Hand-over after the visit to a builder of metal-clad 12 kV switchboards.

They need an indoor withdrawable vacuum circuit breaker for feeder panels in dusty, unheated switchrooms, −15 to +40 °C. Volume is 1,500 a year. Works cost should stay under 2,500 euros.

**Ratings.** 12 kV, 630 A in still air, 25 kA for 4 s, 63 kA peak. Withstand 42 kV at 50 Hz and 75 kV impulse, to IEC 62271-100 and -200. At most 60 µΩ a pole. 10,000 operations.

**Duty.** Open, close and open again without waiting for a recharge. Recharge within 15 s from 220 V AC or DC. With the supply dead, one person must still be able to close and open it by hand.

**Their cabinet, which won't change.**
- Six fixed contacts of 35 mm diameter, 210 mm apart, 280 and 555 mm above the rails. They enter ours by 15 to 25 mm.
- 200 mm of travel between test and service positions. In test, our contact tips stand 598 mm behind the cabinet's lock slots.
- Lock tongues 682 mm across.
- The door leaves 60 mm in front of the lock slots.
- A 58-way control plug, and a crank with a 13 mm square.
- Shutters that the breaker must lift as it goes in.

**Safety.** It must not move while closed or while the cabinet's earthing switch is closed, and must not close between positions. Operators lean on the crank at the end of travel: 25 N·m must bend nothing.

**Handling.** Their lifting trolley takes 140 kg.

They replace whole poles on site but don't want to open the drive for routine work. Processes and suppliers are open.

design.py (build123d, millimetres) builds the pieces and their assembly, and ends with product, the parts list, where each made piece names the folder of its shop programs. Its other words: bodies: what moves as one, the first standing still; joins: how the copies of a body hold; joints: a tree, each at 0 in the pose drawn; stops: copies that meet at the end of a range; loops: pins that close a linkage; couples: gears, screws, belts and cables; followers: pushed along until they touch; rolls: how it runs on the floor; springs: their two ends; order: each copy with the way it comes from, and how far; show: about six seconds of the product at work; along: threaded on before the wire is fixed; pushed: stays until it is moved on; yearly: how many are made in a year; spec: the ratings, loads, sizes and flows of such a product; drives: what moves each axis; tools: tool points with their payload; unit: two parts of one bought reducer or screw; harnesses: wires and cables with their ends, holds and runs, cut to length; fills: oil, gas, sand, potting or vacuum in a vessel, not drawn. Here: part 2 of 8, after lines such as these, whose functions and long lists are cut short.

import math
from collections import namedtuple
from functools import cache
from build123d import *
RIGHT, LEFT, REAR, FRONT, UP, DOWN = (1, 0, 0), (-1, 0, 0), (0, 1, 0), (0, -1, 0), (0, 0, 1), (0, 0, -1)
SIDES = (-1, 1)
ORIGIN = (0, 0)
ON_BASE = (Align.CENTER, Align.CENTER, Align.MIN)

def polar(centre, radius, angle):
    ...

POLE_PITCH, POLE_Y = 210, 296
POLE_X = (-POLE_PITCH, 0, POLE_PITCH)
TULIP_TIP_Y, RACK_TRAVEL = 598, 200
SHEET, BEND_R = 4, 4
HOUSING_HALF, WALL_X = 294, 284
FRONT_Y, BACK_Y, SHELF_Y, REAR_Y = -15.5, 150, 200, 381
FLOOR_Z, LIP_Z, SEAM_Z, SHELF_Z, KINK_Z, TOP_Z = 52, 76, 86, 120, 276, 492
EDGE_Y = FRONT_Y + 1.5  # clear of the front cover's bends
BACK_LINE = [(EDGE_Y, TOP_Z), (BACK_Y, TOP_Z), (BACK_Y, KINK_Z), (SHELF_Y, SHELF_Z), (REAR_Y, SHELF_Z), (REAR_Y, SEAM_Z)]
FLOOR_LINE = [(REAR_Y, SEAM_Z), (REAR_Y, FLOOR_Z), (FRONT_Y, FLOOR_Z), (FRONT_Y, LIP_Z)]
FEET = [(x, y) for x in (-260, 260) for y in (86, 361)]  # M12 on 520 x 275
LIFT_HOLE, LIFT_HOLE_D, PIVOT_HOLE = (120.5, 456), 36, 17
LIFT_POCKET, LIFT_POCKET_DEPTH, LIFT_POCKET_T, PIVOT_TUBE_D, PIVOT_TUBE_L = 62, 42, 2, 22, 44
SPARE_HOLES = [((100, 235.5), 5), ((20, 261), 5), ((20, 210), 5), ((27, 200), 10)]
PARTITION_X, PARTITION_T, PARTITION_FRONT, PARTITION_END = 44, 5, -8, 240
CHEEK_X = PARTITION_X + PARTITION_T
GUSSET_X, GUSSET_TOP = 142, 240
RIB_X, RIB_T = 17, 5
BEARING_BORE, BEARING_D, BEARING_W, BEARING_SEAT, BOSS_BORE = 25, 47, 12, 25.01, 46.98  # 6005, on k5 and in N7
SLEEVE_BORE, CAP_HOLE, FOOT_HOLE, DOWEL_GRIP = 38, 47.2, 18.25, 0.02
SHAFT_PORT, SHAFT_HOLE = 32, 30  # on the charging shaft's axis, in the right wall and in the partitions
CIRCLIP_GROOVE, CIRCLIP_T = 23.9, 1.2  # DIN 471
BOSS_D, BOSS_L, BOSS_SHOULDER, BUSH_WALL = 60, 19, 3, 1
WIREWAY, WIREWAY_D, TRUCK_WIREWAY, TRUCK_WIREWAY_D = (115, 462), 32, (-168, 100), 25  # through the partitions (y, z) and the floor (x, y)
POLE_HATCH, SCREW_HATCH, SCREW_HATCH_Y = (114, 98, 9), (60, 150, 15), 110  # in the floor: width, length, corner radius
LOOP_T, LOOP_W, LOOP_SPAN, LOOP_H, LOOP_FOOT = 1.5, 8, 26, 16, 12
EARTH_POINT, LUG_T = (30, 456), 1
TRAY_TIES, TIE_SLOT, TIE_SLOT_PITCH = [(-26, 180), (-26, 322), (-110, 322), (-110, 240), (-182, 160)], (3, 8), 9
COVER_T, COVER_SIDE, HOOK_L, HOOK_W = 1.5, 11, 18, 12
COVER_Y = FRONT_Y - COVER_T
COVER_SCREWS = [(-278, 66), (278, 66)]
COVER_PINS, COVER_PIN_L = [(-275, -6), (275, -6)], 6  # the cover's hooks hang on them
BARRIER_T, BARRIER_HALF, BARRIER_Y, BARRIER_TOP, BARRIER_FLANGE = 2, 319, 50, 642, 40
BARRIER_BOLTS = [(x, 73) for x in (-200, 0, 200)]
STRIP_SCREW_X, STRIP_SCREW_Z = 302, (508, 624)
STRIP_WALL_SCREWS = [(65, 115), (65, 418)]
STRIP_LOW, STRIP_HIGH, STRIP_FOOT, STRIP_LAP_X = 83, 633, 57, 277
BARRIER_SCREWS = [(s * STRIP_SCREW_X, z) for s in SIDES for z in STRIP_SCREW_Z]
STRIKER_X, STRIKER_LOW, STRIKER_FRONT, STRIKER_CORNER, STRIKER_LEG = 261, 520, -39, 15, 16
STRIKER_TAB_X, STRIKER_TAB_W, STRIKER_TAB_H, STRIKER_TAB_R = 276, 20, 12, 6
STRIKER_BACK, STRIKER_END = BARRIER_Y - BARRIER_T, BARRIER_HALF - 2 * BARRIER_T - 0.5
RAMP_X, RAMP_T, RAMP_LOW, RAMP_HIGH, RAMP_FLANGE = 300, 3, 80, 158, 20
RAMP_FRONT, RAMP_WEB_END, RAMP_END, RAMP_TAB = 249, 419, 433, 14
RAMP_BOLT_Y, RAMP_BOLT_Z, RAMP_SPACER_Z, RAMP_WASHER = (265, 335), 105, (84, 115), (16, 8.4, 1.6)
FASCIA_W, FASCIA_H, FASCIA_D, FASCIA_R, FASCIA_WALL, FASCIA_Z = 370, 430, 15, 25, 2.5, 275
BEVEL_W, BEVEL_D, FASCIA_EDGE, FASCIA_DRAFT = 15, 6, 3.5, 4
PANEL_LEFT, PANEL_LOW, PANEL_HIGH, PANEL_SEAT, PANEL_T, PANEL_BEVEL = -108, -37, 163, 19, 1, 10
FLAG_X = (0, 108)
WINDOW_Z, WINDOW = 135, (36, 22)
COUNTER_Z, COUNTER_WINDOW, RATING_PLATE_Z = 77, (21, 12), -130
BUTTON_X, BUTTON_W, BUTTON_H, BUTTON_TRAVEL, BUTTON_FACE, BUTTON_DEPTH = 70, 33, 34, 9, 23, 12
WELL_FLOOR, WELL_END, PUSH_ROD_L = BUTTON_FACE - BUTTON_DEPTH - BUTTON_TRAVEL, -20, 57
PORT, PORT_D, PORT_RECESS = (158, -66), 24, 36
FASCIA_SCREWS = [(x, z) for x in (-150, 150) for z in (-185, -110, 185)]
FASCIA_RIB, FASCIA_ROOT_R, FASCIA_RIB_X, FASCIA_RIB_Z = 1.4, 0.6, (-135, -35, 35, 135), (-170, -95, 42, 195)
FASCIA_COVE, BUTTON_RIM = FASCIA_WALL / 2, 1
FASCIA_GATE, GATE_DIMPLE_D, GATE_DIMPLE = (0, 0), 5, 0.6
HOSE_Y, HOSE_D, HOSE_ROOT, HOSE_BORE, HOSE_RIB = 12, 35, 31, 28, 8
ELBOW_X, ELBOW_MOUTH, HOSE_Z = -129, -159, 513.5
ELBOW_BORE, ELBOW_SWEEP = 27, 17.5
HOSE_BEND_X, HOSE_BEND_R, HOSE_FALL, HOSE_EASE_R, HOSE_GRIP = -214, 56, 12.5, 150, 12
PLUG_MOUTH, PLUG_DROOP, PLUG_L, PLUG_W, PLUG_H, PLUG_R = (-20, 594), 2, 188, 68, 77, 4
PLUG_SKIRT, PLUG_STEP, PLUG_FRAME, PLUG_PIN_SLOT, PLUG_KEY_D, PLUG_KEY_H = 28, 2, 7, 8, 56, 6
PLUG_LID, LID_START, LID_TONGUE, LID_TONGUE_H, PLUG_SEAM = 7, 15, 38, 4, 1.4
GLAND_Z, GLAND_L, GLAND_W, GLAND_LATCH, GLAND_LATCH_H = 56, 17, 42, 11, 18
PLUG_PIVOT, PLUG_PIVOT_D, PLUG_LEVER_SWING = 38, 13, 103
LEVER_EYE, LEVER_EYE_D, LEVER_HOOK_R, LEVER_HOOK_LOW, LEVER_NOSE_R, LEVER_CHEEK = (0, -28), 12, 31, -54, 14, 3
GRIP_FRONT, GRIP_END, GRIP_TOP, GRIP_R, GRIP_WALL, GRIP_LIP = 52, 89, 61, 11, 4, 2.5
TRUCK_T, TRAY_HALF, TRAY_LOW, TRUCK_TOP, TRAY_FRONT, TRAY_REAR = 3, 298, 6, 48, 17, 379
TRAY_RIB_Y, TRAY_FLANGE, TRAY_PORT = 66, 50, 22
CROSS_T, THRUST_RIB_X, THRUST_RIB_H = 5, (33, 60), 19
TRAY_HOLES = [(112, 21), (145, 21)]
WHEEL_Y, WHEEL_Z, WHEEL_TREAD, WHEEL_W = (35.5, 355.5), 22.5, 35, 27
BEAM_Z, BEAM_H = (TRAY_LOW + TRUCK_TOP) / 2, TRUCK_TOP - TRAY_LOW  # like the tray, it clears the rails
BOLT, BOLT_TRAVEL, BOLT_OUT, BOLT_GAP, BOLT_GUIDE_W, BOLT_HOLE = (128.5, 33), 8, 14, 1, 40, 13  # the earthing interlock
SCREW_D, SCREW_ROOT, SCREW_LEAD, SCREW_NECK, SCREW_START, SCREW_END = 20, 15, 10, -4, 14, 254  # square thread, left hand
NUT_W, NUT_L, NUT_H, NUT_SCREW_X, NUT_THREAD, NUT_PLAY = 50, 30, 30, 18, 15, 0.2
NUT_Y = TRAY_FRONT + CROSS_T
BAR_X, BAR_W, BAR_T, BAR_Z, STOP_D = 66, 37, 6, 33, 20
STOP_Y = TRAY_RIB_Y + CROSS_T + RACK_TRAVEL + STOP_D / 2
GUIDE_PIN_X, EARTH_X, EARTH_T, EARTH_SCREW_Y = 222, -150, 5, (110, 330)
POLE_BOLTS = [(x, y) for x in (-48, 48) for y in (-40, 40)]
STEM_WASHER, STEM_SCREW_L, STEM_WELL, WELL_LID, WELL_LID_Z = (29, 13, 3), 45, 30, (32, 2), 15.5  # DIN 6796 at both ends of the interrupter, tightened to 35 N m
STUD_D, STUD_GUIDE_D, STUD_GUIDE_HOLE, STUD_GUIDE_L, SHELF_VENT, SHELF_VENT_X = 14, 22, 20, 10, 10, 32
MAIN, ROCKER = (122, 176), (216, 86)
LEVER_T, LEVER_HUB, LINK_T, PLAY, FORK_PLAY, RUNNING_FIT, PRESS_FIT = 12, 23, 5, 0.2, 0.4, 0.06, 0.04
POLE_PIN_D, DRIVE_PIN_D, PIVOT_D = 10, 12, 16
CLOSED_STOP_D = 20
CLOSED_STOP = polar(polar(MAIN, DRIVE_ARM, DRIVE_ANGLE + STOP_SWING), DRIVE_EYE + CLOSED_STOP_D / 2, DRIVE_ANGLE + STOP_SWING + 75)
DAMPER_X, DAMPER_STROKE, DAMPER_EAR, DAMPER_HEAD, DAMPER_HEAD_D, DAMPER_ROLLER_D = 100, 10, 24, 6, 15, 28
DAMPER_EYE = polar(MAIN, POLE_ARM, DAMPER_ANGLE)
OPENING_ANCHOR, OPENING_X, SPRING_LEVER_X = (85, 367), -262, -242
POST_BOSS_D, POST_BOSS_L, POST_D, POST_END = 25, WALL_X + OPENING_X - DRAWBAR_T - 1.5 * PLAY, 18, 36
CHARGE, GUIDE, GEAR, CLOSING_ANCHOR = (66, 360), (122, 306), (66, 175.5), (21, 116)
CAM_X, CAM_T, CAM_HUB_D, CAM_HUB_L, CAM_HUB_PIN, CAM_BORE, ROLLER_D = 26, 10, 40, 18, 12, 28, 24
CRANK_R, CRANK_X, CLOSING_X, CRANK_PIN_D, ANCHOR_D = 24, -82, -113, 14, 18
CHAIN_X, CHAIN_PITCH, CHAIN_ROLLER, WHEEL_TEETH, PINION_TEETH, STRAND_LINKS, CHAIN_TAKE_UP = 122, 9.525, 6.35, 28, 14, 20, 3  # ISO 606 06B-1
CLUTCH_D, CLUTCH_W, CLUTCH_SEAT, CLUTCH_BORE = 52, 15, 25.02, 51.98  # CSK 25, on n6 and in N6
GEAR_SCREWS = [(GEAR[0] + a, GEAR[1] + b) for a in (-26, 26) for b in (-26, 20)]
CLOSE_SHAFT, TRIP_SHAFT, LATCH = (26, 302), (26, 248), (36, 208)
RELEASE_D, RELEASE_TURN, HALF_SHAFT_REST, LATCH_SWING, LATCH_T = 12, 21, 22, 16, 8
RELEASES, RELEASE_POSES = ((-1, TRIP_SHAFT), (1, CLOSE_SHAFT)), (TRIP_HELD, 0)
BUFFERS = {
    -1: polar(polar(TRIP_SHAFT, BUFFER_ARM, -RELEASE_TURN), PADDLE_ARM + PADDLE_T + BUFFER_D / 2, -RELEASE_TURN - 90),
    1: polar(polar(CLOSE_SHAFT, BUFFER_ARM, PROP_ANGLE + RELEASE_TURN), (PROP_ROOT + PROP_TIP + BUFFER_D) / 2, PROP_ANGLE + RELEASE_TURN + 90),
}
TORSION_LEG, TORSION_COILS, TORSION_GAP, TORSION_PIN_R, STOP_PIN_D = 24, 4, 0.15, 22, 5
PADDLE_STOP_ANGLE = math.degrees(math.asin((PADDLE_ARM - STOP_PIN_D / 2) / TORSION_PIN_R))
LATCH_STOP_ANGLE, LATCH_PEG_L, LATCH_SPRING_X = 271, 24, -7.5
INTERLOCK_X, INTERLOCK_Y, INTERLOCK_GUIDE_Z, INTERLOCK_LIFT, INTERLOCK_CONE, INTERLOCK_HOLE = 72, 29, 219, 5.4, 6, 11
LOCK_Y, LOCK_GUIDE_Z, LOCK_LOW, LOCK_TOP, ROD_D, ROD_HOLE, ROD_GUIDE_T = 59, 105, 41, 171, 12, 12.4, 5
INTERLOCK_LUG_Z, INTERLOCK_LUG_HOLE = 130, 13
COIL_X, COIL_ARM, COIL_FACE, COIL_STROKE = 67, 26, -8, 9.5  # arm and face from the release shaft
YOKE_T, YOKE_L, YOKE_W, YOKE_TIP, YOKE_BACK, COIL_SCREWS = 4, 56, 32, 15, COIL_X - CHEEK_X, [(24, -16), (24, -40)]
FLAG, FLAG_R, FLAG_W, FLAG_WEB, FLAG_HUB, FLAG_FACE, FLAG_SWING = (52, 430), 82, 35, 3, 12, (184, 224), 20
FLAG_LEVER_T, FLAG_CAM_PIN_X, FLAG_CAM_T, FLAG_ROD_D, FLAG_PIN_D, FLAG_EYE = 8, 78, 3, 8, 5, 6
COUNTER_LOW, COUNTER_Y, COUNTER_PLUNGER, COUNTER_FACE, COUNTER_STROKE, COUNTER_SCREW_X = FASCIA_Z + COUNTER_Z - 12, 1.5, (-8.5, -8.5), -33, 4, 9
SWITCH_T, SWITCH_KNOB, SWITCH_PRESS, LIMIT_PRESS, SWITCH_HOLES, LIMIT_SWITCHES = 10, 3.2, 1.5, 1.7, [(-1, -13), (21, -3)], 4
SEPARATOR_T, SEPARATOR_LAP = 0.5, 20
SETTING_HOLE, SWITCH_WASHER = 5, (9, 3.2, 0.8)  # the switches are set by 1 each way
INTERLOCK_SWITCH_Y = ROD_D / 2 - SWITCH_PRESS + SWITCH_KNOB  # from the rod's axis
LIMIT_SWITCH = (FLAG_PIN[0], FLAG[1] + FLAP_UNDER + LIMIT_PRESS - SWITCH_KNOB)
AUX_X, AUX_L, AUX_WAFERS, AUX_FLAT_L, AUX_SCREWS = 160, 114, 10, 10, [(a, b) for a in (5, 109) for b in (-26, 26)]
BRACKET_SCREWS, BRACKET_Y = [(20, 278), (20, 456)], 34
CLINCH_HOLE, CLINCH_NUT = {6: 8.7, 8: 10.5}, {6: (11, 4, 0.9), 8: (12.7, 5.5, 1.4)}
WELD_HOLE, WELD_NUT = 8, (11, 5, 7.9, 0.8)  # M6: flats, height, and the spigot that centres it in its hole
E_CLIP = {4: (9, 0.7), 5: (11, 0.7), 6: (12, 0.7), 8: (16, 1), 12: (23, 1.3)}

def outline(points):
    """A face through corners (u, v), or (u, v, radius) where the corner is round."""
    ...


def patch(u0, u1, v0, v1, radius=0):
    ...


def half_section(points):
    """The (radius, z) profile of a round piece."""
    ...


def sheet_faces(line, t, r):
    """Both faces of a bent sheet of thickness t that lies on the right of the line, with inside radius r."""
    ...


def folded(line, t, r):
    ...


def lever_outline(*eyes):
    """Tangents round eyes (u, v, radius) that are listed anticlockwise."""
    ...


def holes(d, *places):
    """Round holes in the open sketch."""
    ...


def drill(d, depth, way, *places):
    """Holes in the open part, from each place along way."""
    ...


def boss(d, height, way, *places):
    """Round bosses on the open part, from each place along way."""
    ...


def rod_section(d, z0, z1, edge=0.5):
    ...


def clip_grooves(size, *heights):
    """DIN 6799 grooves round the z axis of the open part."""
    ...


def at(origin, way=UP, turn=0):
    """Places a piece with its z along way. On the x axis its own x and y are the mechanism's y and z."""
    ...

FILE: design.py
@cache
def make_weld_nut():
    """M6, drawn with its projections melted down."""
    flats, high, spigot, reach = WELD_NUT
    with BuildPart() as nut:
        with BuildSketch():
            RegularPolygon(flats / 2, 6, major_radius=False)
        extrude(amount=high)
        boss(spigot, reach, DOWN, (0, 0, 0))
        Hole(3)
    return nut.part


@cache
def make_e_clip(size):
    outside, t = E_CLIP[size]
    with BuildPart() as clip:
        with BuildSketch():
            Circle(outside / 2)
            holes(size, ORIGIN)
            add(outline([(0, -0.4 * size), (outside / 2, -0.47 * size), (outside / 2, 0.47 * size), (0, 0.4 * size)]), mode=Mode.SUBTRACT)
        extrude(amount=t)
    return clip.part


@cache
def make_circlip():
    """DIN 471, for a shaft of 25."""
    with BuildPart() as clip:
        with BuildSketch():
            Circle(15)
            add(patch(11, 17.5, -6, 6, 2))
            holes(CIRCLIP_GROOVE, ORIGIN)
            holes(2, (14.8, -3.5), (14.8, 3.5))
            add(patch(0, 18, -1, 1), mode=Mode.SUBTRACT)
        extrude(amount=CIRCLIP_T)
    return clip.part


@cache
def make_dowel(d, length):
    with BuildPart() as pin:
        revolve(rod_section(d, 0, length), Axis.Z)
    return pin.part


@cache
def make_sealing_disc():
    """DIN 470, struck flat in its seat."""
    with BuildPart() as disc:
        boss(WELL_LID[0] + PRESS_FIT, WELL_LID[1], UP, (0, 0, 0))
    return disc.part


def make_spring_pin(d, length):
    """ISO 8752, as it sits in a drilled hole; its slot looks along y."""
    with BuildPart() as pin:
        revolve(rod_section(d + DOWEL_GRIP, 0, length), Axis.Z)
        Hole(0.3 * d)
        extrude(patch(-0.3, 0.3, 0, d), length, mode=Mode.SUBTRACT)
    return pin.part


@cache
def make_ring(outside, bore, length):
    """Bearing rings, standoffs and plain spacers."""
    with BuildPart() as ring:
        with BuildSketch():
            Circle(outside / 2)
            holes(bore, ORIGIN)
        extrude(amount=length)
    return ring.part


def make_bush(bore, length):
    """ISO 3547 wrapped bush, tight in an H7 hole."""
    return make_ring(bore + 2 * BUSH_WALL + 0.04, bore, length)


@cache
def make_grommet(hole, panel):
    r = hole / 2
    with BuildPart() as grommet:
        revolve(half_section([(r - 3, -2.5, 1), (r - 0.5, -2.5), (r + 1.2, 0), (r, 0), (r, panel), (r + 3, panel), (r + 3, panel + 2.5, 2), (r - 3, panel + 2.5, 1)]), Axis.Z)
    return grommet.part


def coil_spring(coil, length):
    """The room that its coils fill."""
    return make_ring(coil.outside, coil.outside - 2 * coil.wire, length)


def seat_section(coil, seat):
    """A spring's closed end stands on the flange, and the spigot centres it."""
    rim, spigot, top = coil.outside / 2, coil.outside / 2 - coil.wire - PLAY, seat.flange + seat.spigot
    return half_section([(0, 0), (rim, 0), (rim, seat.flange), (spigot, seat.flange), (spigot, top - 0.5), (spigot - 0.5, top), (0, top)])


@cache
def make_label(width, height):
    with BuildPart() as label:
        with BuildSketch():
            RectangleRounded(width, height, 2)
        extrude(amount=0.3)
    return label.part


# ======== Housing: its plates keep the product's y and z as their datum


def inside_corners():
    """The inside of the back plate, from the top front edge to the seam."""
    return sheet_faces(BACK_LINE, SHEET, BEND_R)[1]


def pole_bolt_places(z):
    return [(x + a, POLE_Y + b, z) for x in POLE_X for a, b in POLE_BOLTS]


@cache
def make_back_plate():
    with BuildPart() as plate:
        extrude(Plane.YZ * folded(BACK_LINE, SHEET, BEND_R), HOUSING_HALF, both=True)
        drill(STUD_GUIDE_HOLE, SHEET, DOWN, *[(x, POLE_Y, SHELF_Z) for x in POLE_X])
        drill(SHELF_VENT, SHEET, DOWN, *[(x + s * SHELF_VENT_X, POLE_Y, SHELF_Z) for x in POLE_X for s in SIDES])  # the poles breathe and drain
        drill(11, SHEET, DOWN, *pole_bolt_places(SHELF_Z))
        drill(32.4, SHEET, DOWN, (ELBOW_X, HOSE_Y, TOP_Z))  # gland hole M32
        drill(CLINCH_HOLE[6], SHEET, DOWN, *[(*p, TOP_Z) for p in BARRIER_BOLTS])
        drill(4 - DOWEL_GRIP, SHEET, DOWN, *[(*p, TOP_Z) for p in COVER_PINS])
        drill(4, SHEET, FRONT, *[(AUX_X + a, BACK_Y, GUIDE[1] + b) for a, b in AUX_SCREWS])
    return plate.part


@cache
def make_floor_pan():
    with BuildPart() as pan:
        extrude(Plane.YZ * folded(FLOOR_LINE, SHEET, BEND_R), HOUSING_HALF, both=True)
        drill(FOOT_HOLE, SHEET, UP, *[(*p, FLOOR_Z) for p in FEET])
        with BuildSketch(Plane.XY.offset(FLOOR_Z)):
            with Locations(*[(x, POLE_Y) for x in POLE_X]):  # way in to the pole bolts and the trunnion
                RectangleRounded(*POLE_HATCH)
            with Locations((0, SCREW_HATCH_Y)):  # way in to grease the racking screw
                RectangleRounded(*SCREW_HATCH)
        extrude(amount=SHEET, mode=Mode.SUBTRACT)
        drill(ROD_HOLE, SHEET, UP, (INTERLOCK_X, INTERLOCK_Y, FLOOR_Z), (-INTERLOCK_X, LOCK_Y, FLOOR_Z))
        drill(CLINCH_HOLE[6], SHEET, UP, *[(DAMPER_X + s * DAMPER_EAR, DAMPER_EYE[0], FLOOR_Z) for s in SIDES])
        drill(TRUCK_WIREWAY_D, SHEET, UP, (*TRUCK_WIREWAY, FLOOR_Z))
        drill(CLINCH_HOLE[6], SHEET, REAR, *[(x, FRONT_Y, z) for x, z in COVER_SCREWS])
    return pan.part


def side_wall(side):
    floor = sheet_faces(FLOOR_LINE, SHEET, BEND_R)[1]
    with BuildPart() as wall:
        with BuildSketch():
            add(outline(inside_corners()[:-1] + floor[1:] + [(EDGE_Y, LIP_Z)]))
            holes(LIFT_HOLE_D, LIFT_HOLE)
            holes(CAP_HOLE, MAIN)
            holes(PIVOT_HOLE, ROCKER)
            holes(CLINCH_HOLE[8], *[(y, RAMP_BOLT_Z) for y in RAMP_BOLT_Y])
            holes(CLINCH_HOLE[6], *STRIP_WALL_SCREWS)
            holes(4, *BRACKET_SCREWS)
            for place, d in SPARE_HOLES:
                holes(d, place)
            if side < 0:
                holes(9, OPENING_ANCHOR)
            else:
                holes(SHAFT_PORT, CHARGE)  # way in for the boring bar and the charging shaft; the side strip laps over it
        extrude(amount=SHEET)
    return wall.part


def make_left_side_wall():
    return side_wall(-1)


def make_right_side_wall():
    return side_wall(1)


def make_post_boss():
    """Welded all round on the left wall."""
    return make_ring(POST_BOSS_D, 8, POST_BOSS_L)  # M8


@cache
def make_stud_guide():
    """In the pole shelf, from its top: its bush guides the foot of the moving column.."""
    with BuildPart() as guide:
        boss(STUD_GUIDE_HOLE - PLAY, SHEET, DOWN, (0, 0, 0))
        boss(STUD_GUIDE_D, STUD_GUIDE_L - SHEET, DOWN, (0, 0, -SHEET))
        Hole(STUD_D / 2 + BUSH_WALL)
    return guide.part


@cache
def make_lifting_pocket():
    """Shuts the corner behind a lifting hole, so that neither hook nor finger gets at the loom or the mechanism."""
    side, t = LIFT_POCKET, LIFT_POCKET_T
    root, flange = side - 2 * t, side - 2.5 * t
    with BuildPart() as pocket:
        with BuildSketch():
            add(outline([(0, 0, BEND_R), (root, 0), (root, flange), (flange, flange), (flange, root), (0, root)]))
        extrude(amount=t)
        wall = extrude(Plane.XZ * folded([(side, LIFT_POCKET_DEPTH), (side, 0), (flange, 0)], t, t), flange, dir=REAR)
        mirror(wall, Plane((0, 0, 0), z_dir=(1, -1, 0)))
    return pocket.part


def make_pivot_tube():
    """Leads a rocker's pivot from the side wall to its ribs, and keeps fingers from the rocker.."""
    return make_ring(PIVOT_TUBE_D, PIVOT_HOLE, PIVOT_TUBE_L)


def release_point(side, shaft, u, v):
    """A place beside a release shaft; the trip side is the closing side turned over."""
    return shaft[0] + u, shaft[1] + side * v


def partition(side, shaft):
    """A cheek of the mechanism."""
    low, shelf = FLOOR_Z + SHEET, SHELF_Z - SHEET
    with BuildPart() as plate:
        with BuildSketch():
            add(outline([(PARTITION_FRONT, TOP_Z - SHEET), *inside_corners()[1:4], (PARTITION_END, shelf), (PARTITION_END, low), (0, low), (PARTITION_FRONT, low + 8)]))
            holes(SLEEVE_BORE, MAIN)
            holes(SHAFT_HOLE, CHARGE)
            holes(PIVOT_HOLE, ROCKER)
            holes(RELEASE_D + 2 * BUSH_WALL, GUIDE, CLOSE_SHAFT, TRIP_SHAFT)
            holes(RELEASE_D, LATCH)
            holes(WIREWAY_D, WIREWAY)
            holes(FLAG_ROD_D, FLAG)
            holes(STOP_PIN_D - DOWEL_GRIP, polar(LATCH, TORSION_PIN_R, LATCH_STOP_ANGLE), release_point(side, shaft, *polar(ORIGIN, TORSION_PIN_R, PADDLE_STOP_ANGLE)), BUFFERS[side])
            holes(4, *[release_point(side, shaft, COIL_ARM + u, COIL_FACE + v) for u, v in COIL_SCREWS])
            if side < 0:
                holes(ANCHOR_D + PLAY, CLOSING_ANCHOR)
                holes(CLINCH_HOLE[6], EARTH_POINT)
            else:
                holes(12.2, CLOSED_STOP)
                holes(SETTING_HOLE, *[(LIMIT_SWITCH[0] + u, LIMIT_SWITCH[1] + v) for u, v in SWITCH_HOLES])
        extrude(amount=PARTITION_T)
    return plate.part


def make_left_partition():
    return partition(*RELEASES[0])


def make_right_partition():
    return partition(*RELEASES[1])


def gusset_outline(front_top):
    kink, foot = inside_corners()[2:4]
    low, top_y = FLOOR_Z + SHEET, kink[0] + (foot[0] - kink[0]) * (kink[1] - GUSSET_TOP) / (kink[1] - foot[1])
    add(outline([(0, front_top, 8), (top_y, GUSSET_TOP), foot, (PARTITION_END, SHELF_Z - SHEET), (PARTITION_END, low), (0, low)]))
    holes(34, MAIN)
    holes(PIVOT_HOLE, ROCKER)


def make_spring_gusset():
    """Carries the closing spring's anchor."""
    with BuildPart() as plate:
        with BuildSketch():
            gusset_outline(CLOSING_ANCHOR[1] + 26)
            holes(ANCHOR_D + PLAY, CLOSING_ANCHOR)
        extrude(amount=SHEET)
    return plate.part


def make_motor_gusset():
    """The gearmotor's shaft slides into its slot, and long holes let it down to tension the chain.."""
    with BuildPart() as plate:
        with BuildSketch():
            gusset_outline(GUSSET_TOP)
            with Locations(*GEAR_SCREWS):
                SlotCenterToCenter(CHAIN_TAKE_UP, 6.6, rotation=90, mode=Mode.SUBTRACT)
            add(lever_outline((-10, GEAR[1], 9), (*GEAR, 9)), mode=Mode.SUBTRACT)
        extrude(amount=SHEET)
    return plate.part


def make_closed_stop():
    """Ends the main shaft's overswing."""
    with BuildPart() as stop:
        revolve(rod_section(12, 1 - PARTITION_T, 1), Axis.Z)
        revolve(rod_section(CLOSED_STOP_D, 0, PARTITION_X - CAM_X + LEVER_T / 2), Axis.Z)
    return stop.part


@cache
def make_shelf_rib():
    """Hangs a rocker's pivot from the pole shelf."""
    with BuildPart() as rib:
        with BuildSketch():
            add(patch(-14, PARTITION_END - ROCKER[0], FLOOR_Z + SHEET - ROCKER[1], SHELF_Z - SHEET - ROCKER[1]))
            holes(PIVOT_D, ORIGIN)
        extrude(amount=RIB_T)
    return rib.part


def bearing_seat(bore, length):
    with BuildPart() as seat:
        r, rim = bore / 2, round(BOSS_D + bore - BOSS_BORE) / 2
        revolve(half_section([(21, 0), (rim, 0), (rim, length), (r + 0.8, length), (r + 0.8, length - 2.2), (r, length - 3), (r, BOSS_SHOULDER), (21, BOSS_SHOULDER)]), Axis.Z)
    return seat.part


@cache
def make_bearing_boss():
    return bearing_seat(BOSS_BORE, BOSS_L)


def make_clutch_boss():
    """Seats the one-way bearing that holds the part-charged spring."""
    return bearing_seat(CLUTCH_BORE, BOSS_L + CLUTCH_W - BEARING_W)


@cache
def make_housing_foot():
    with BuildPart() as foot:
        pad = FLOOR_Z - TRUCK_TOP
        revolve(half_section([(6, 0), (12, 0), (12, pad), (9, pad), (9, 16), (6, 16)]), Axis.Z)  # M12
    return foot.part


def rod_lug(hole):
    with BuildPart() as lug:
        with BuildSketch():
            add(outline([(CHEEK_X - INTERLOCK_X, -12), (12, -12, 4), (12, 12, 4), (CHEEK_X - INTERLOCK_X, 12)]))
            holes(hole, ORIGIN)
        extrude(amount=ROD_GUIDE_T)
    return lug.part


def make_rod_guide():
    return rod_lug(ROD_HOLE)


def make_interlock_lug():
    """Seats the spring that drives the interlock rod down; the rod passes it without touching."""
    return rod_lug(INTERLOCK_LUG_HOLE)


def make_interlock_shelf():
    """Guides the interlock rod; its two switches hang under it."""
    root = CHEEK_X - INTERLOCK_X
    with BuildPart() as shelf:
        with BuildSketch():
            add(outline([(root, -12), (28, -12, 4), (28, 28, 4), (root, 28)]))
            holes(ROD_HOLE, ORIGIN)
            holes(SETTING_HOLE, *[(u, INTERLOCK_SWITCH_Y - v) for u, v in SWITCH_HOLES])
        extrude(amount=ROD_GUIDE_T)
    return shelf.part


def make_counter_shelf():
    with BuildPart() as shelf:
        with BuildSketch():
            add(outline([(-PARTITION_X, -9), (16, -9, 3), (16, 9, 3), (-PARTITION_X, 9)]))
            holes(3.4, *[(s * COUNTER_SCREW_X, 0) for s in SIDES])
        extrude(amount=-TRUCK_T)
    return shelf.part


@cache
def make_tie_loop():
    """A bridge of strip, welded on by its feet."""
    x = LOOP_SPAN / 2
    line = [(x + LOOP_FOOT, 0), (x, 0), (x, LOOP_H - LOOP_T)]
    with BuildPart() as loop:
        extrude(Plane.XZ * folded(line + [(-u, v) for u, v in line[::-1]], LOOP_T, LOOP_T), LOOP_W / 2, both=True)
    return loop.part


@cache
def make_shaft_cap():
    with BuildPart() as cap:
        r = CAP_HOLE / 2
        revolve(half_section([(0, 1), (r - 1.5, 1), (r - 1.5, -6), (r - 0.3, -6), (r + 0.5, -SHEET), (r, -SHEET), (r, 0), (25.5, 0), (25.5, 1.2), (14, 3, 60), (0, 3)]), Axis.Z)
    return cap.part


# ======== Covers


def make_front_cover():
    """From the fascia's middle, z outward."""
    low, top, t = FLOOR_Z - FASCIA_Z, TOP_Z + COVER_T - FASCIA_Z, COVER_T
    edge = HOUSING_HALF - 2 * t
    with BuildPart() as cover:
        with BuildSketch():
            add(patch(-edge, edge, low, top - t))
            for x in FLAG_X:
                add(patch(x - 24, x + 24, 60, 185, 4), mode=Mode.SUBTRACT)  # flags and counter
            for s in SIDES:
                add(patch(s * BUTTON_X - 23, s * BUTTON_X + 23, -23, 23, 4), mode=Mode.SUBTRACT)
            holes(30, PORT)
            holes(4, *FASCIA_SCREWS)
            holes(6.6, *[(x, z - FASCIA_Z) for x, z in COVER_SCREWS])
        extrude(amount=-t)
        side = Plane.XZ.offset(FASCIA_Z - LIP_Z - 1) * folded([(edge - 1, 0), (HOUSING_HALF, 0), (HOUSING_HALF, -COVER_SIDE)], t, t)
        mirror(extrude(side, TOP_Z - LIP_Z - 18, dir=REAR), Plane.YZ)
        for x, y in COVER_PINS:
            extrude(patch(x - HOOK_W / 2 - t, x + HOOK_W / 2 + t, top - 3 * t, top), t, dir=DOWN, mode=Mode.SUBTRACT)  # reliefs for the bend
            extrude(Plane.YZ.offset(x) * folded([(top - 4 * t, 0), (top, 0), (top, -HOOK_L)], t, t), HOOK_W / 2, both=True)
            drill(4.5, t, FRONT, (x, top, COVER_Y - y))
    return cover.part


def make_barrier_plate():
    line = [(BARRIER_Y + 32, TOP_Z), (BARRIER_Y, TOP_Z), (BARRIER_Y, BARRIER_TOP), (BARRIER_Y + BARRIER_FLANGE, BARRIER_TOP)]
    with BuildPart() as plate:
        extrude(Plane.YZ * folded(line, BARRIER_T, BARRIER_T), BARRIER_HALF, both=True)
        drill(CLINCH_HOLE[6], BARRIER_T, REAR, *[(x, BARRIER_Y, z) for x, z in BARRIER_SCREWS])
        drill(6.6, BARRIER_T, UP, *[(*p, TOP_Z) for p in BARRIER_BOLTS])
        with Locations(*[(s * BARRIER_HALF, BARRIER_Y, TOP_Z) for s in SIDES]):
            Box(2 * (BARRIER_HALF - HOUSING_HALF), 80, 4 * BARRIER_T, mode=Mode.SUBTRACT)
    return plate.part


@cache
def make_right_side_strip():
    """Closes the gap to the cabinet's side; above the roof it laps further over the barrier."""
    wall, t = WALL_X + SHEET, BARRIER_T
    line = [(BARRIER_HALF - t, 0), (BARRIER_HALF - t, BARRIER_Y - t), (wall, BARRIER_Y - t), (wall, 76)]
    lap = [(HOUSING_HALF + 1, TOP_Z + 1), (STRIP_LAP_X, TOP_Z + 1), (STRIP_LAP_X, BARRIER_TOP - t, 8), (HOUSING_HALF + 1, BARRIER_TOP - t)]
    front, rear = BARRIER_Y - 2 * t, BARRIER_Y + t
    with BuildPart() as strip:
        extrude(Plane.XY.offset(STRIP_FOOT) * folded(line, t, t), BARRIER_TOP - t - STRIP_FOOT)
        with BuildSketch(Plane.YZ.offset(BARRIER_HALF - 2 * t)):
            add(patch(0, BARRIER_Y, STRIP_FOOT, STRIP_LOW))
            add(outline([(0, STRIP_HIGH), (front - 12, STRIP_HIGH), (front - 4, BARRIER_TOP), (0, BARRIER_TOP)]))
        extrude(amount=2 * t, mode=Mode.SUBTRACT)
        with BuildSketch(Plane.YZ.offset(wall)):
            add(patch(front, 76, TOP_Z - 8, BARRIER_TOP))  # clears the roof's edge
            add(outline([(rear + 12, STRIP_FOOT), (76, STRIP_FOOT), (76, STRIP_FOOT + 12)]))
        extrude(amount=HOUSING_HALF + 1 - wall, mode=Mode.SUBTRACT)
        extrude(Plane.XZ.offset(-BARRIER_Y) * outline(lap), t)
        drill(6.6, t, RIGHT, *[(wall, *p) for p in STRIP_WALL_SCREWS])
        drill(6.6, t, FRONT, *[(STRIP_SCREW_X, BARRIER_Y, z) for z in STRIP_SCREW_Z])
    return strip.part


def make_left_side_strip():
    right = make_right_side_strip()
    with BuildPart() as strip:
        mirror(right, Plane.YZ)
    return strip.part


def make_plug_striker():
    """Its tab works the cabinet's lock for the control plug; its foot lies on the right side strip, under the strip's screws."""
    t, under = BARRIER_T, BARRIER_TOP - BARRIER_T
    front, rear, leg, foot = STRIKER_FRONT + 2 * t, STRIKER_BACK - 2 * t, BARRIER_Y - STRIKER_LEG, TOP_Z + 1
    web = [(front, under - t), (front, STRIKER_LOW + STRIKER_CORNER, 2), (front + STRIKER_CORNER, STRIKER_LOW, 2), (leg, STRIKER_LOW, 2), (leg, foot), (rear, foot), (rear, under - t)]
    tab = [(front + t, under), (STRIKER_FRONT, under), (STRIKER_FRONT, BARRIER_TOP + STRIKER_TAB_H)]
    with BuildPart() as striker:
        extrude(Plane.YZ.offset(STRIKER_X) * outline(web), t)
        extrude(Plane.XY.offset(foot) * folded([(STRIKER_X, rear - t), (STRIKER_X, STRIKER_BACK), (STRIKER_END, STRIKER_BACK)], t, t), under - t - foot)
        extrude(Plane.XZ.offset(-front) * folded([(STRIKER_X, under - 4), (STRIKER_X, BARRIER_TOP), (STRIKER_TAB_X + STRIKER_TAB_W / 2, BARRIER_TOP)], t, t), rear - 2 * t - front, dir=REAR)
        extrude(Plane.YZ.offset(STRIKER_TAB_X) * folded(tab, t, t), STRIKER_TAB_W / 2, both=True)
        fillet(striker.edges().filter_by(Axis.Y).group_by(Axis.Z)[-1], STRIKER_TAB_R)
        fillet(striker.edges().filter_by(Axis.Y).group_by(Axis.X)[-1], t)
        drill(6.6, t, FRONT, *[(STRIP_SCREW_X, STRIKER_BACK, z) for z in STRIP_SCREW_Z])
    return striker.part


@cache
def make_shutter_ramp():
    """A channel that lifts the cabinet's shutters: x rearward, y from its middle, z outward."""
    half, t = (RAMP_HIGH - RAMP_LOW) / 2, RAMP_T
    bolt = (RAMP_HIGH + RAMP_LOW) / 2 - RAMP_BOLT_Z
    with BuildPart() as ramp:
        extrude(Plane.YZ.offset(RAMP_FRONT) * folded([(half, RAMP_FLANGE), (half, 0), (-half, 0), (-half, RAMP_FLANGE)], t, t), RAMP_WEB_END - RAMP_FRONT)
        tab = Plane.XY.offset(2 * t) * folded([(RAMP_WEB_END, half), (RAMP_END - t, half), (RAMP_END - t, half + RAMP_TAB)], t, t)
        mirror(extrude(tab, RAMP_FLANGE - 2 * t), Plane.XZ)
        tips = ramp.edges().filter_by(Axis.X).group_by(Axis.Y)
        fillet(tips[0] + tips[-1], 5)
        drill(9, t, UP, *[(y, s * bolt, 0) for y in RAMP_BOLT_Y for s in SIDES])
    return ramp.part


@cache
def make_ramp_spacer():
    with BuildPart() as spacer:
        with BuildSketch():
            add(patch(RAMP_FRONT, sum(RAMP_BOLT_Y) - RAMP_FRONT, *RAMP_SPACER_Z, 2))
            holes(9, *[(y, RAMP_BOLT_Z) for y in RAMP_BOLT_Y])
        extrude(amount=RAMP_X - WALL_X - SHEET)
    return spacer.part


# ======== Fascia and buttons


def button_outline(grow=0):
    w, h = BUTTON_W / 2 + grow, BUTTON_H / 2 + grow
    return outline([(-w, h, 3 + grow), (-w, 5 - h + grow * 0.3, 5 + grow), (0, -h - 1.5, 22 + grow), (w, 5 - h + grow * 0.3, 5 + grow), (w, h, 3 + grow)])


def fascia_slope(flat, wide, start, end):
    """Two sections of a slope round a flat (u0, u1, v0, v1, corner) at the height start; it is so wide at the height end, and runs on past it."""
    u0, u1, v0, v1, r = flat
    return [Plane.XY.offset(z) * patch(u0 - grow, u1 + grow, v0 - grow, v1 + grow, r + grow) for z, grow in ((start, 0), (2 * end - start, 2 * wide))]


def fascia_body(wall=0):
    """The outside, or what lies a wall's thickness behind it."""
    w, h, top = FASCIA_W / 2, FASCIA_H / 2, FASCIA_D - wall
    rim = patch(wall - w, w - wall, wall - h, h - wall, FASCIA_R - wall)
    with BuildPart() as body:
        extrude(rim, top, taper=FASCIA_DRAFT)
        for flat in ((-w - 40, 124, h, h + 40, 4), (-w - 40, -w, -160, h + 30, 4), (-100, 100, -h - 40, -h, 12)):  # bevels along three edges
            loft(fascia_slope(flat, BEVEL_W, top - BEVEL_D, top), ruled=True, mode=Mode.SUBTRACT)
        skirt = [face for face in body.faces() if face.bounding_box().min.Z < 1]
        fillet([edge for face in skirt for edge in face.edges() if edge.bounding_box().min.Z > 1], FASCIA_EDGE - wall)
        with BuildPart() as plinth:  # the panel's plinth runs out at the right
            loft(fascia_slope((PANEL_LEFT - 1, w + 40, PANEL_LOW - 1, PANEL_HIGH + 1, 9.5), PANEL_BEVEL, PANEL_SEAT - wall, top), ruled=True)
            extrude(rim, PANEL_SEAT, taper=FASCIA_DRAFT, mode=Mode.INTERSECT)
            brow = plinth.faces().sort_by(Axis.X)[-1].edges().group_by(Axis.Z)[1:]
            fillet([edge for level in brow for edge in level], FASCIA_COVE if wall else FASCIA_ROOT_R)
        loft(fascia_slope((PORT[0] - 14, w + 40, PORT[1] - 14, PORT[1] + 14, 13.9), PORT_RECESS / 2 - 15, top - 2, top), ruled=True, mode=Mode.SUBTRACT)
    return body.part


def fascia_pockets():
    """The rooms between the ribs that prop the face on the front cover."""
    room, root, tip = fascia_body(FASCIA_WALL), FASCIA_RIB / 2, FASCIA_RIB / 2 - 0.2
    section = outline([(-tip, 0), (tip, 0), (root, PANEL_SEAT), (-root, PANEL_SEAT)])
    with BuildPart() as pockets:
        add(room)
        extrude([Pos(x, 0) * (Plane.XZ * section) for x in FASCIA_RIB_X], FASCIA_H / 2, both=True, mode=Mode.SUBTRACT)
        extrude([Pos(0, z) * (Plane.YZ * section) for z in FASCIA_RIB_Z], FASCIA_W / 2, both=True, mode=Mode.SUBTRACT)
        flanks = [face for face in pockets.faces().filter_by(GeomType.PLANE) if abs(face.normal_at().Z) < 0.03]
        fillet([edge for face in flanks for edge in face.edges() if edge.bounding_box().min.Z > 1], FASCIA_ROOT_R)
    return pockets.part


def round_roots():
    """Blends the bosses last added to the open part into the wall above them."""
    fillet(edges(Select.LAST).group_by(Axis.Z)[-1], FASCIA_ROOT_R)

def make_fascia():
    outside, pockets = fascia_body(), fascia_pockets()
    back, well_back = PANEL_SEAT - FASCIA_WALL, WELL_FLOOR - FASCIA_WALL
    with BuildPart() as fascia:
        add(outside)
        add(pockets, mode=Mode.SUBTRACT)
        for s in SIDES:  # button wells and push rod guides
            extrude(Pos(s * BUTTON_X, 0, back) * button_outline(3), back - well_back, dir=DOWN, taper=1)
            round_roots()
            fillet(faces().sort_by_distance((s * BUTTON_X, 0, well_back))[0].edges(), FASCIA_COVE + FASCIA_WALL)
            extrude(Pos(s * BUTTON_X, 0, WELL_FLOOR) * button_outline(0.25), PANEL_SEAT - WELL_FLOOR, taper=-1, mode=Mode.SUBTRACT)
            fillet(faces().sort_by_distance((s * BUTTON_X, 0, WELL_FLOOR))[0].edges(), FASCIA_COVE)
            with Locations((s * BUTTON_X, 0, WELL_END)):
                Cone(5.2, 5.5, well_back - WELL_END, align=ON_BASE)
                round_roots()
                Cone(3.1, 3.3, WELL_FLOOR - WELL_END, align=ON_BASE, mode=Mode.SUBTRACT)
        drill(GATE_DIMPLE_D, GATE_DIMPLE, DOWN, (*FASCIA_GATE, PANEL_SEAT))  # dimple for the sprue, under the panel
        with Locations(*FASCIA_SCREWS):
            Cone(3.8, 4, FASCIA_D - FASCIA_WALL, align=ON_BASE)
            round_roots()
            Cone(1.47, 1.35, FASCIA_D - FASCIA_WALL, align=ON_BASE, mode=Mode.SUBTRACT)
        with Locations(PORT):  # a collar leads the charging handle in
            Cone(PORT_D / 2 + 1.5, PORT_D / 2 + 1.7, FASCIA_D - 3, align=ON_BASE)
            Cone(PORT_D / 2 + 0.2, PORT_D / 2, FASCIA_D - 3, align=ON_BASE, mode=Mode.SUBTRACT)
        with BuildSketch():
            with Locations(*[(x, WINDOW_Z) for x in FLAG_X]):
                RectangleRounded(WINDOW[0] - 3, WINDOW[1] - 3, 1)
            with Locations((0, COUNTER_Z)):
                RectangleRounded(COUNTER_WINDOW[0] - 3, COUNTER_WINDOW[1] - 3, 1)
            with Locations(PORT):
                Circle(PORT_D / 2)
        extrude(amount=PANEL_SEAT, mode=Mode.SUBTRACT)
    return fascia.part


def make_fascia_panel():
    right = FASCIA_W / 2 - 2
    with BuildPart() as panel:
        with BuildSketch():
            add(outline([(PANEL_LEFT, PANEL_LOW, 8.5), (right, PANEL_LOW, 1), (right, PANEL_HIGH, 1), (PANEL_LEFT, PANEL_HIGH, 8.5)]))
            with Locations(*[(x, WINDOW_Z) for x in FLAG_X]):
                RectangleRounded(*WINDOW, 1, mode=Mode.SUBTRACT)
            with Locations((0, COUNTER_Z)):
                RectangleRounded(*COUNTER_WINDOW, 1, mode=Mode.SUBTRACT)
            with Locations(*[(s * BUTTON_X, 0) for s in SIDES]):
                add(button_outline(0.6), mode=Mode.SUBTRACT)
        extrude(amount=PANEL_T)
    return panel.part


@cache
def pane(size):
    with BuildPart() as window:
        with BuildSketch():
            RectangleRounded(size[0] - 0.3, size[1] - 0.3, 1)
        extrude(amount=PANEL_T)
    return window.part


def make_flag_window():
    return pane(WINDOW)


def make_counter_window():
    return pane(COUNTER_WINDOW)


@cache
def make_button():
    roof = BUTTON_DEPTH - FASCIA_WALL
    with BuildPart() as button:
        extrude(button_outline(), BUTTON_DEPTH, taper=1)
        chamfer(button.edges().group_by(Axis.Z)[-1], 2.5)
        chamfer(button.edges().group_by(Axis.Z)[0], BUTTON_RIM)  # clears the cove of its well
        extrude(button_outline(-2), roof, taper=1, mode=Mode.SUBTRACT)
        with Locations((0, 0, 1.5)):
            Cone(4.8, 5, roof - 1.5, align=ON_BASE)
            Cone(3.03, 2.955, roof - 1.5, align=ON_BASE, mode=Mode.SUBTRACT)  # grips the push rod's knurl
        fillet(button.edges().filter_by_position(Axis.Z, roof - 0.1, roof + 0.1), 0.7)
    return button.part


@cache
def make_push_rod():
    """From its round tip."""
    with BuildPart() as rod:
        revolve(half_section([(0, 0), (3, 0, 2.5), (3, PUSH_ROD_L - 0.5), (2.5, PUSH_ROD_L), (0, PUSH_ROD_L)]), Axis.Z)
        clip_grooves(5, WELL_END - 0.7 - (BUTTON_FACE - FASCIA_WALL - PUSH_ROD_L))
    return rod.part


# ======== Control plug (bought)


def hose_path():
    """Out of the elbow, round a half turn, and easing down into the plug."""
    top, left = HOSE_Z + 2 * HOSE_BEND_R, HOSE_BEND_X - HOSE_BEND_R
    foot = polar(PLUG_MOUTH, -20, -PLUG_DROOP)
    brow = foot[0] - (top - foot[1]) / math.tan(math.radians(HOSE_FALL))
    with BuildLine(Plane.XZ) as path:
        Line((ELBOW_MOUTH + HOSE_GRIP, HOSE_Z), (HOSE_BEND_X, HOSE_Z))
        ThreePointArc((HOSE_BEND_X, HOSE_Z), (left, HOSE_Z + HOSE_BEND_R), (HOSE_BEND_X, top))
        FilletPolyline((HOSE_BEND_X, top), (brow, top), foot, polar(PLUG_MOUTH, HOSE_GRIP, -PLUG_DROOP), radius=HOSE_EASE_R)
    return path.wire()


def make_hose():
    path = hose_path()
    ribs = round(path.length / HOSE_RIB)
    with BuildPart() as hose:
        with BuildSketch(Plane(path @ 0, z_dir=path % 0)):
            Circle(HOSE_ROOT / 2)
            holes(HOSE_BORE, ORIGIN)
        sweep(path=path)
        rib = half_section([(HOSE_BORE / 2 + 0.5, -3), (HOSE_D / 2, -1.5), (HOSE_D / 2, 1.5), (HOSE_BORE / 2 + 0.5, 3)])
        with Locations(*[Plane(path @ ((k + 0.5) / ribs), x_dir=REAR, z_dir=path % ((k + 0.5) / ribs)) for k in range(ribs)]):
            add(Solid.revolve(rib, 360, Axis.Z))
    return hose.part


def hose_socket(x, z):
    """A bore in the open part, with a claw ring that catches behind the hose's first rib."""
    r, claw = HOSE_D / 2, HOSE_GRIP - HOSE_RIB / 2 - 2
    revolve(Pos(x, 0, z) * outline([(0, 0), (0, r), (claw - 2, r), (claw, r - 0.6), (claw, r), (HOSE_GRIP, r), (HOSE_GRIP, 0)]), Axis((0, 0, z), RIGHT), mode=Mode.SUBTRACT)


def make_hose_elbow():
    mouth, axis = ELBOW_MOUTH - ELBOW_X, HOSE_Z - TOP_Z
    with BuildPart() as elbow:
        extrude(Plane.XZ * outline([(-20, 0), (20, 0), (20, axis + 20, 16), (-20, axis + 20)]), 19.5, both=True)
        fillet([e for e in elbow.edges() if abs(e.center().Y) > 19 and e.center().Z > 1 and e.center().X > -19], 9)
        extrude(Plane.YZ.offset(mouth) * outline([(-20.5, 0.5, 6), (20.5, 0.5, 6), (20.5, axis + 21, 14), (-20.5, axis + 21, 14)]), 14)
        boss(32, 13, DOWN, (0, 0, 0))  # gland M32 x 1.5
        hose_socket(mouth, axis)
        with Locations(*[(mouth + 11, s * 20.5, axis) for s in SIDES]):  # slots that free the claws
            Box(2, 3, 20, mode=Mode.SUBTRACT)
        with BuildLine(Plane.XZ) as way:  # a swept bore
            FilletPolyline((0, -13), (0, axis), (mouth, axis), radius=ELBOW_SWEEP)
        with BuildSketch(Plane.XY.offset(-13)):
            Circle(ELBOW_BORE / 2)
        sweep(path=way.wire(), mode=Mode.SUBTRACT)
    return elbow.part


def make_elbow_nut():
    with BuildPart() as nut:
        with BuildSketch():
            RegularPolygon(19, 6, major_radius=False)
            holes(32, ORIGIN)
        extrude(amount=6)
    return nut.part


def make_control_plug():
    """From the middle of its open underside: skirt, hood, lid, and a saddle whose cap latches over the hose."""
    end, side, hood = PLUG_L / 2, PLUG_W / 2, PLUG_W / 2 - PLUG_STEP
    gland, latch, lid, tongue = -end - GLAND_L, -end - GLAND_L / 2, PLUG_H - PLUG_LID, LID_TONGUE / 2
    dip = [(-tongue, lid), (LID_TONGUE_H - tongue, lid - LID_TONGUE_H), (tongue - LID_TONGUE_H, lid - LID_TONGUE_H), (tongue, lid)]
    with BuildPart() as plug:
        extrude(patch(-end, end - PLUG_STEP, -hood, hood, PLUG_R), PLUG_H)
        fillet(plug.edges().group_by(Axis.Z)[-1], 3)
        with BuildPart(mode=Mode.SUBTRACT):  # the lid's seam
            extrude(Plane.XZ * folded([(LID_START - end, PLUG_H), (LID_START - end, lid), *dip, (end, lid)], PLUG_SEAM, 1), side, both=True)
            extrude(Plane.YZ.offset(-end) * patch(PLUG_SEAM - hood, hood - PLUG_SEAM, 0, PLUG_H - PLUG_SEAM, 3 - PLUG_SEAM), end, mode=Mode.SUBTRACT)
            extrude(patch(-tongue, end - PLUG_STEP - PLUG_SEAM, PLUG_SEAM - hood, hood - PLUG_SEAM, PLUG_R - PLUG_SEAM), PLUG_H, mode=Mode.SUBTRACT)
        with BuildPart() as skirt:
            extrude(patch(-end, end, -side, side, PLUG_R), PLUG_SKIRT + PLUG_STEP / 2)
            chamfer(skirt.edges().group_by(Axis.Z)[-1], PLUG_STEP - 0.2)
        extrude(outline([(-end, -side, PLUG_R), (PLUG_FRAME - end, -side), (PLUG_FRAME - end, side), (-end, side, PLUG_R)]), PLUG_H)
        with BuildSketch(Plane.YZ.offset(gland)):
            add(outline([(-GLAND_W / 2, GLAND_Z), (GLAND_W / 2, GLAND_Z), (GLAND_W / 2, PLUG_H, 3), (-GLAND_W / 2, PLUG_H, 3)]))
            with Locations((0, GLAND_Z)):
                Circle(GLAND_W / 2)
        extrude(amount=GLAND_L)
        fillet(plug.edges().group_by(Axis.X)[0], 1)
        with BuildSketch(Plane.XZ.offset(GLAND_W / 2)):  # the cap's latches
            add(patch(latch - GLAND_LATCH / 2, latch + GLAND_LATCH / 2, GLAND_Z - 1, GLAND_Z - 1 + GLAND_LATCH_H, 1))
            add(patch(gland, -end, GLAND_Z - 1, GLAND_Z - 1 + PLUG_SEAM))
            add(patch(latch - GLAND_LATCH / 2 + 2, latch + GLAND_LATCH / 2 - 2, GLAND_Z + 3, PLUG_H, 1), mode=Mode.SUBTRACT)
        mirror(extrude(amount=-1.2, mode=Mode.SUBTRACT), Plane.XZ, mode=Mode.SUBTRACT)
        for s in SIDES:
            boss(PLUG_PIVOT_D + 7, PLUG_STEP, (0, s, 0), (0, s * hood, PLUG_PIVOT))
            boss(PLUG_PIVOT_D, LEVER_CHEEK + 0.3, (0, s, 0), (0, s * side, PLUG_PIVOT))
            fillet(plug.edges().sort_by(Axis((0, 0, 0), (0, s, 0)))[-1], 1)
            drill(5, LEVER_CHEEK, (0, -s, 0), (0, s * (side + LEVER_CHEEK + 0.3), PLUG_PIVOT))
        extrude(patch(3 - end, end - 3, 3 - side, side - 3, 2), 20, mode=Mode.SUBTRACT)
        extrude(Plane.XY.offset(PLUG_SKIRT) * patch(3 - end, end - PLUG_STEP - 3, 3 - hood, hood - 3, 2), PLUG_H - PLUG_SKIRT - 3, mode=Mode.SUBTRACT)
        extrude(Plane.XZ * lever_outline((0, -5, PLUG_PIN_SLOT / 2), (0, PLUG_PIVOT + LEVER_EYE[1], PLUG_PIN_SLOT / 2)), side, both=True, mode=Mode.SUBTRACT)  # for the socket's pins
        drill(PLUG_KEY_D, 4, RIGHT, (-end, 0, PLUG_KEY_H - PLUG_KEY_D / 2))  # it goes on one way round only
        hose_socket(gland, GLAND_Z)
        drill(HOSE_BORE, GLAND_L + 6, RIGHT, (gland, 0, GLAND_Z))
        boss(2.5, 14, DOWN, *[((k - (n - 1) / 2) * 11, y, 20) for n, y in ((15, -18), (14, -6), (14, 6), (15, 18)) for k in range(n)])  # 58 pins
    return plug.part


def make_plug_lever():
    """From its pivot; the hooks in its cheeks draw in the socket's pins, and the noses push them out."""
    inside, roof, r = PLUG_W / 2 + 0.3, PLUG_H - PLUG_PIVOT, LEVER_HOOK_R
    over, under = LEVER_EYE[1] + PLUG_PIN_SLOT / 2, LEVER_EYE[1] - PLUG_PIN_SLOT / 2
    nose = [(0, over), (-14, over, 40), (-49, -1, LEVER_NOSE_R), (GRIP_FRONT, roof - 3, 3)]
    crown = [(GRIP_FRONT, GRIP_TOP, GRIP_R), (GRIP_END - 6, GRIP_TOP, 8), (GRIP_END, GRIP_TOP + GRIP_LIP + 1, 1.5)]
    hook = [(GRIP_END, roof - 2, 6), (r, -9, 20), (r, LEVER_HOOK_LOW, r), (1 - r, LEVER_HOOK_LOW, r - 1), (1 - r, -21, 1.2), (-15, under, 40), (0, under)]
    hollow = [(GRIP_END, GRIP_TOP - GRIP_WALL), (GRIP_FRONT + GRIP_WALL, GRIP_TOP - GRIP_WALL, GRIP_R - GRIP_WALL), (GRIP_FRONT + GRIP_WALL, roof)]
    with BuildPart() as lever:
        extrude(Plane.XZ.offset(inside) * outline(nose + crown + hook), LEVER_CHEEK)
        fillet(lever.edges().group_by(Axis.Y)[0], 0.8)
        drill(LEVER_EYE_D, LEVER_CHEEK, FRONT, (LEVER_EYE[0], -inside, LEVER_EYE[1]))
        drill(PLUG_PIVOT_D + 0.3, LEVER_CHEEK, FRONT, (0, -inside, 0))
        drill(PLUG_PIVOT_D + 4, 1, REAR, (0, -inside - LEVER_CHEEK, 0))
        mirror(about=Plane.XZ)
        extrude(Plane.XZ * outline([(GRIP_FRONT, roof), *crown, *hollow]), inside, both=True)
    return lever.part


# ======== Truck


def tray_line():
    return [(TRAY_HALF - TRAY_FLANGE, TRUCK_TOP), (TRAY_HALF, TRUCK_TOP), (TRAY_HALF, TRAY_LOW), (-TRAY_HALF, TRAY_LOW), (-TRAY_HALF, TRUCK_TOP), (TRAY_FLANGE - TRAY_HALF, TRUCK_TOP)]


def position_switch_places():
    """Test, then service: they lie on their separators on the tray's floor, knobs toward the left stop."""
    x = STOP_D / 2 - BAR_X + SWITCH_KNOB - SWITCH_PRESS
    return [at((x, y, TRAY_LOW + TRUCK_T + SEPARATOR_T), UP, 90) for y in (STOP_Y, STOP_Y - RACK_TRAVEL)]


def position_switch_holes():
    return [(place * Pos(*p, -SEPARATOR_T - TRUCK_T)).position for place in position_switch_places() for p in SWITCH_HOLES]


def make_truck_tray():
    with BuildPart() as tray:
        extrude(Plane.XZ.offset(-TRAY_REAR) * folded(tray_line(), TRUCK_T, TRUCK_T), TRAY_REAR - TRAY_FRONT)
        drill(13.5, TRUCK_T, DOWN, *[(*p, TRUCK_TOP) for p in FEET])
        drill(TRAY_PORT, TRUCK_T, UP, *[(*p, TRAY_LOW) for p in FEET])  # way in for the bolts
        drill(10.2, 2 * TRAY_HALF, RIGHT, *[(-TRAY_HALF, y, WHEEL_Z) for y in WHEEL_Y])
        drill(5.5, 2 * TRAY_HALF, RIGHT, *[(-TRAY_HALF, *p) for p in TRAY_HOLES])
        drill(BOLT_HOLE, TRUCK_T, LEFT, (TRAY_HALF, *BOLT))
        drill(6.6, TRUCK_T, UP, *[(EARTH_X, y, TRAY_LOW) for y in EARTH_SCREW_Y])
        drill(SETTING_HOLE, TRUCK_T, UP, *position_switch_holes())
        with BuildSketch(Plane.XY.offset(TRAY_LOW)):  # bridges for cable ties
            with Locations(*TRAY_TIES), GridLocations(TIE_SLOT_PITCH, 0, 2, 1):
                RectangleRounded(*TIE_SLOT, 1)
        extrude(amount=TRUCK_T, mode=Mode.SUBTRACT)
    return tray.part


@cache
def make_tray_plug():
    """Closes the way in for a truck bolt."""
    r = TRAY_PORT / 2
    with BuildPart() as plug:
        revolve(half_section([(0, 0), (r - 1.2, 0), (r - 1.2, -6), (r - 0.3, -6), (r + 0.5, -TRUCK_T), (r, -TRUCK_T), (r, 0), (r + 2, 0), (r + 2, 1.2, 1), (0, 1.2)]), Axis.Z)
    return plug.part


def tray_inside():
    return patch(TRUCK_T - TRAY_HALF, TRAY_HALF - TRUCK_T, TRAY_LOW + TRUCK_T, TRUCK_TOP - TRUCK_T, TRUCK_T)


@cache
def make_tray_cross_plate():
    with BuildPart() as plate:
        with BuildSketch():
            add(tray_inside())
            holes(SCREW_D + 2, (0, BEAM_Z))
            holes(6.6, *[(s * NUT_SCREW_X, BEAM_Z) for s in SIDES])
            with Locations(*[(s * BAR_X, BAR_Z + BAR_T / 2) for s in SIDES]):
                Rectangle(BAR_W + 0.6, BAR_T + 0.4, mode=Mode.SUBTRACT)
        extrude(amount=CROSS_T)
    return plate.part


@cache
def make_thrust_rib():
    """Between the cross plates, beside the racking nut and before each travel stop: the crank's 25 N m make 6.3 kN.."""
    with BuildPart() as rib:
        with BuildSketch():
            add(patch(NUT_Y, TRAY_RIB_Y, 0, THRUST_RIB_H))
        extrude(amount=CROSS_T)
    return rib.part


def make_tray_rear_plate():
    with BuildPart() as plate:
        with BuildSketch():
            add(tray_inside())
            holes(10.2, *[(s * GUIDE_PIN_X, BEAM_Z) for s in SIDES])
        extrude(amount=TRUCK_T)
    return plate.part
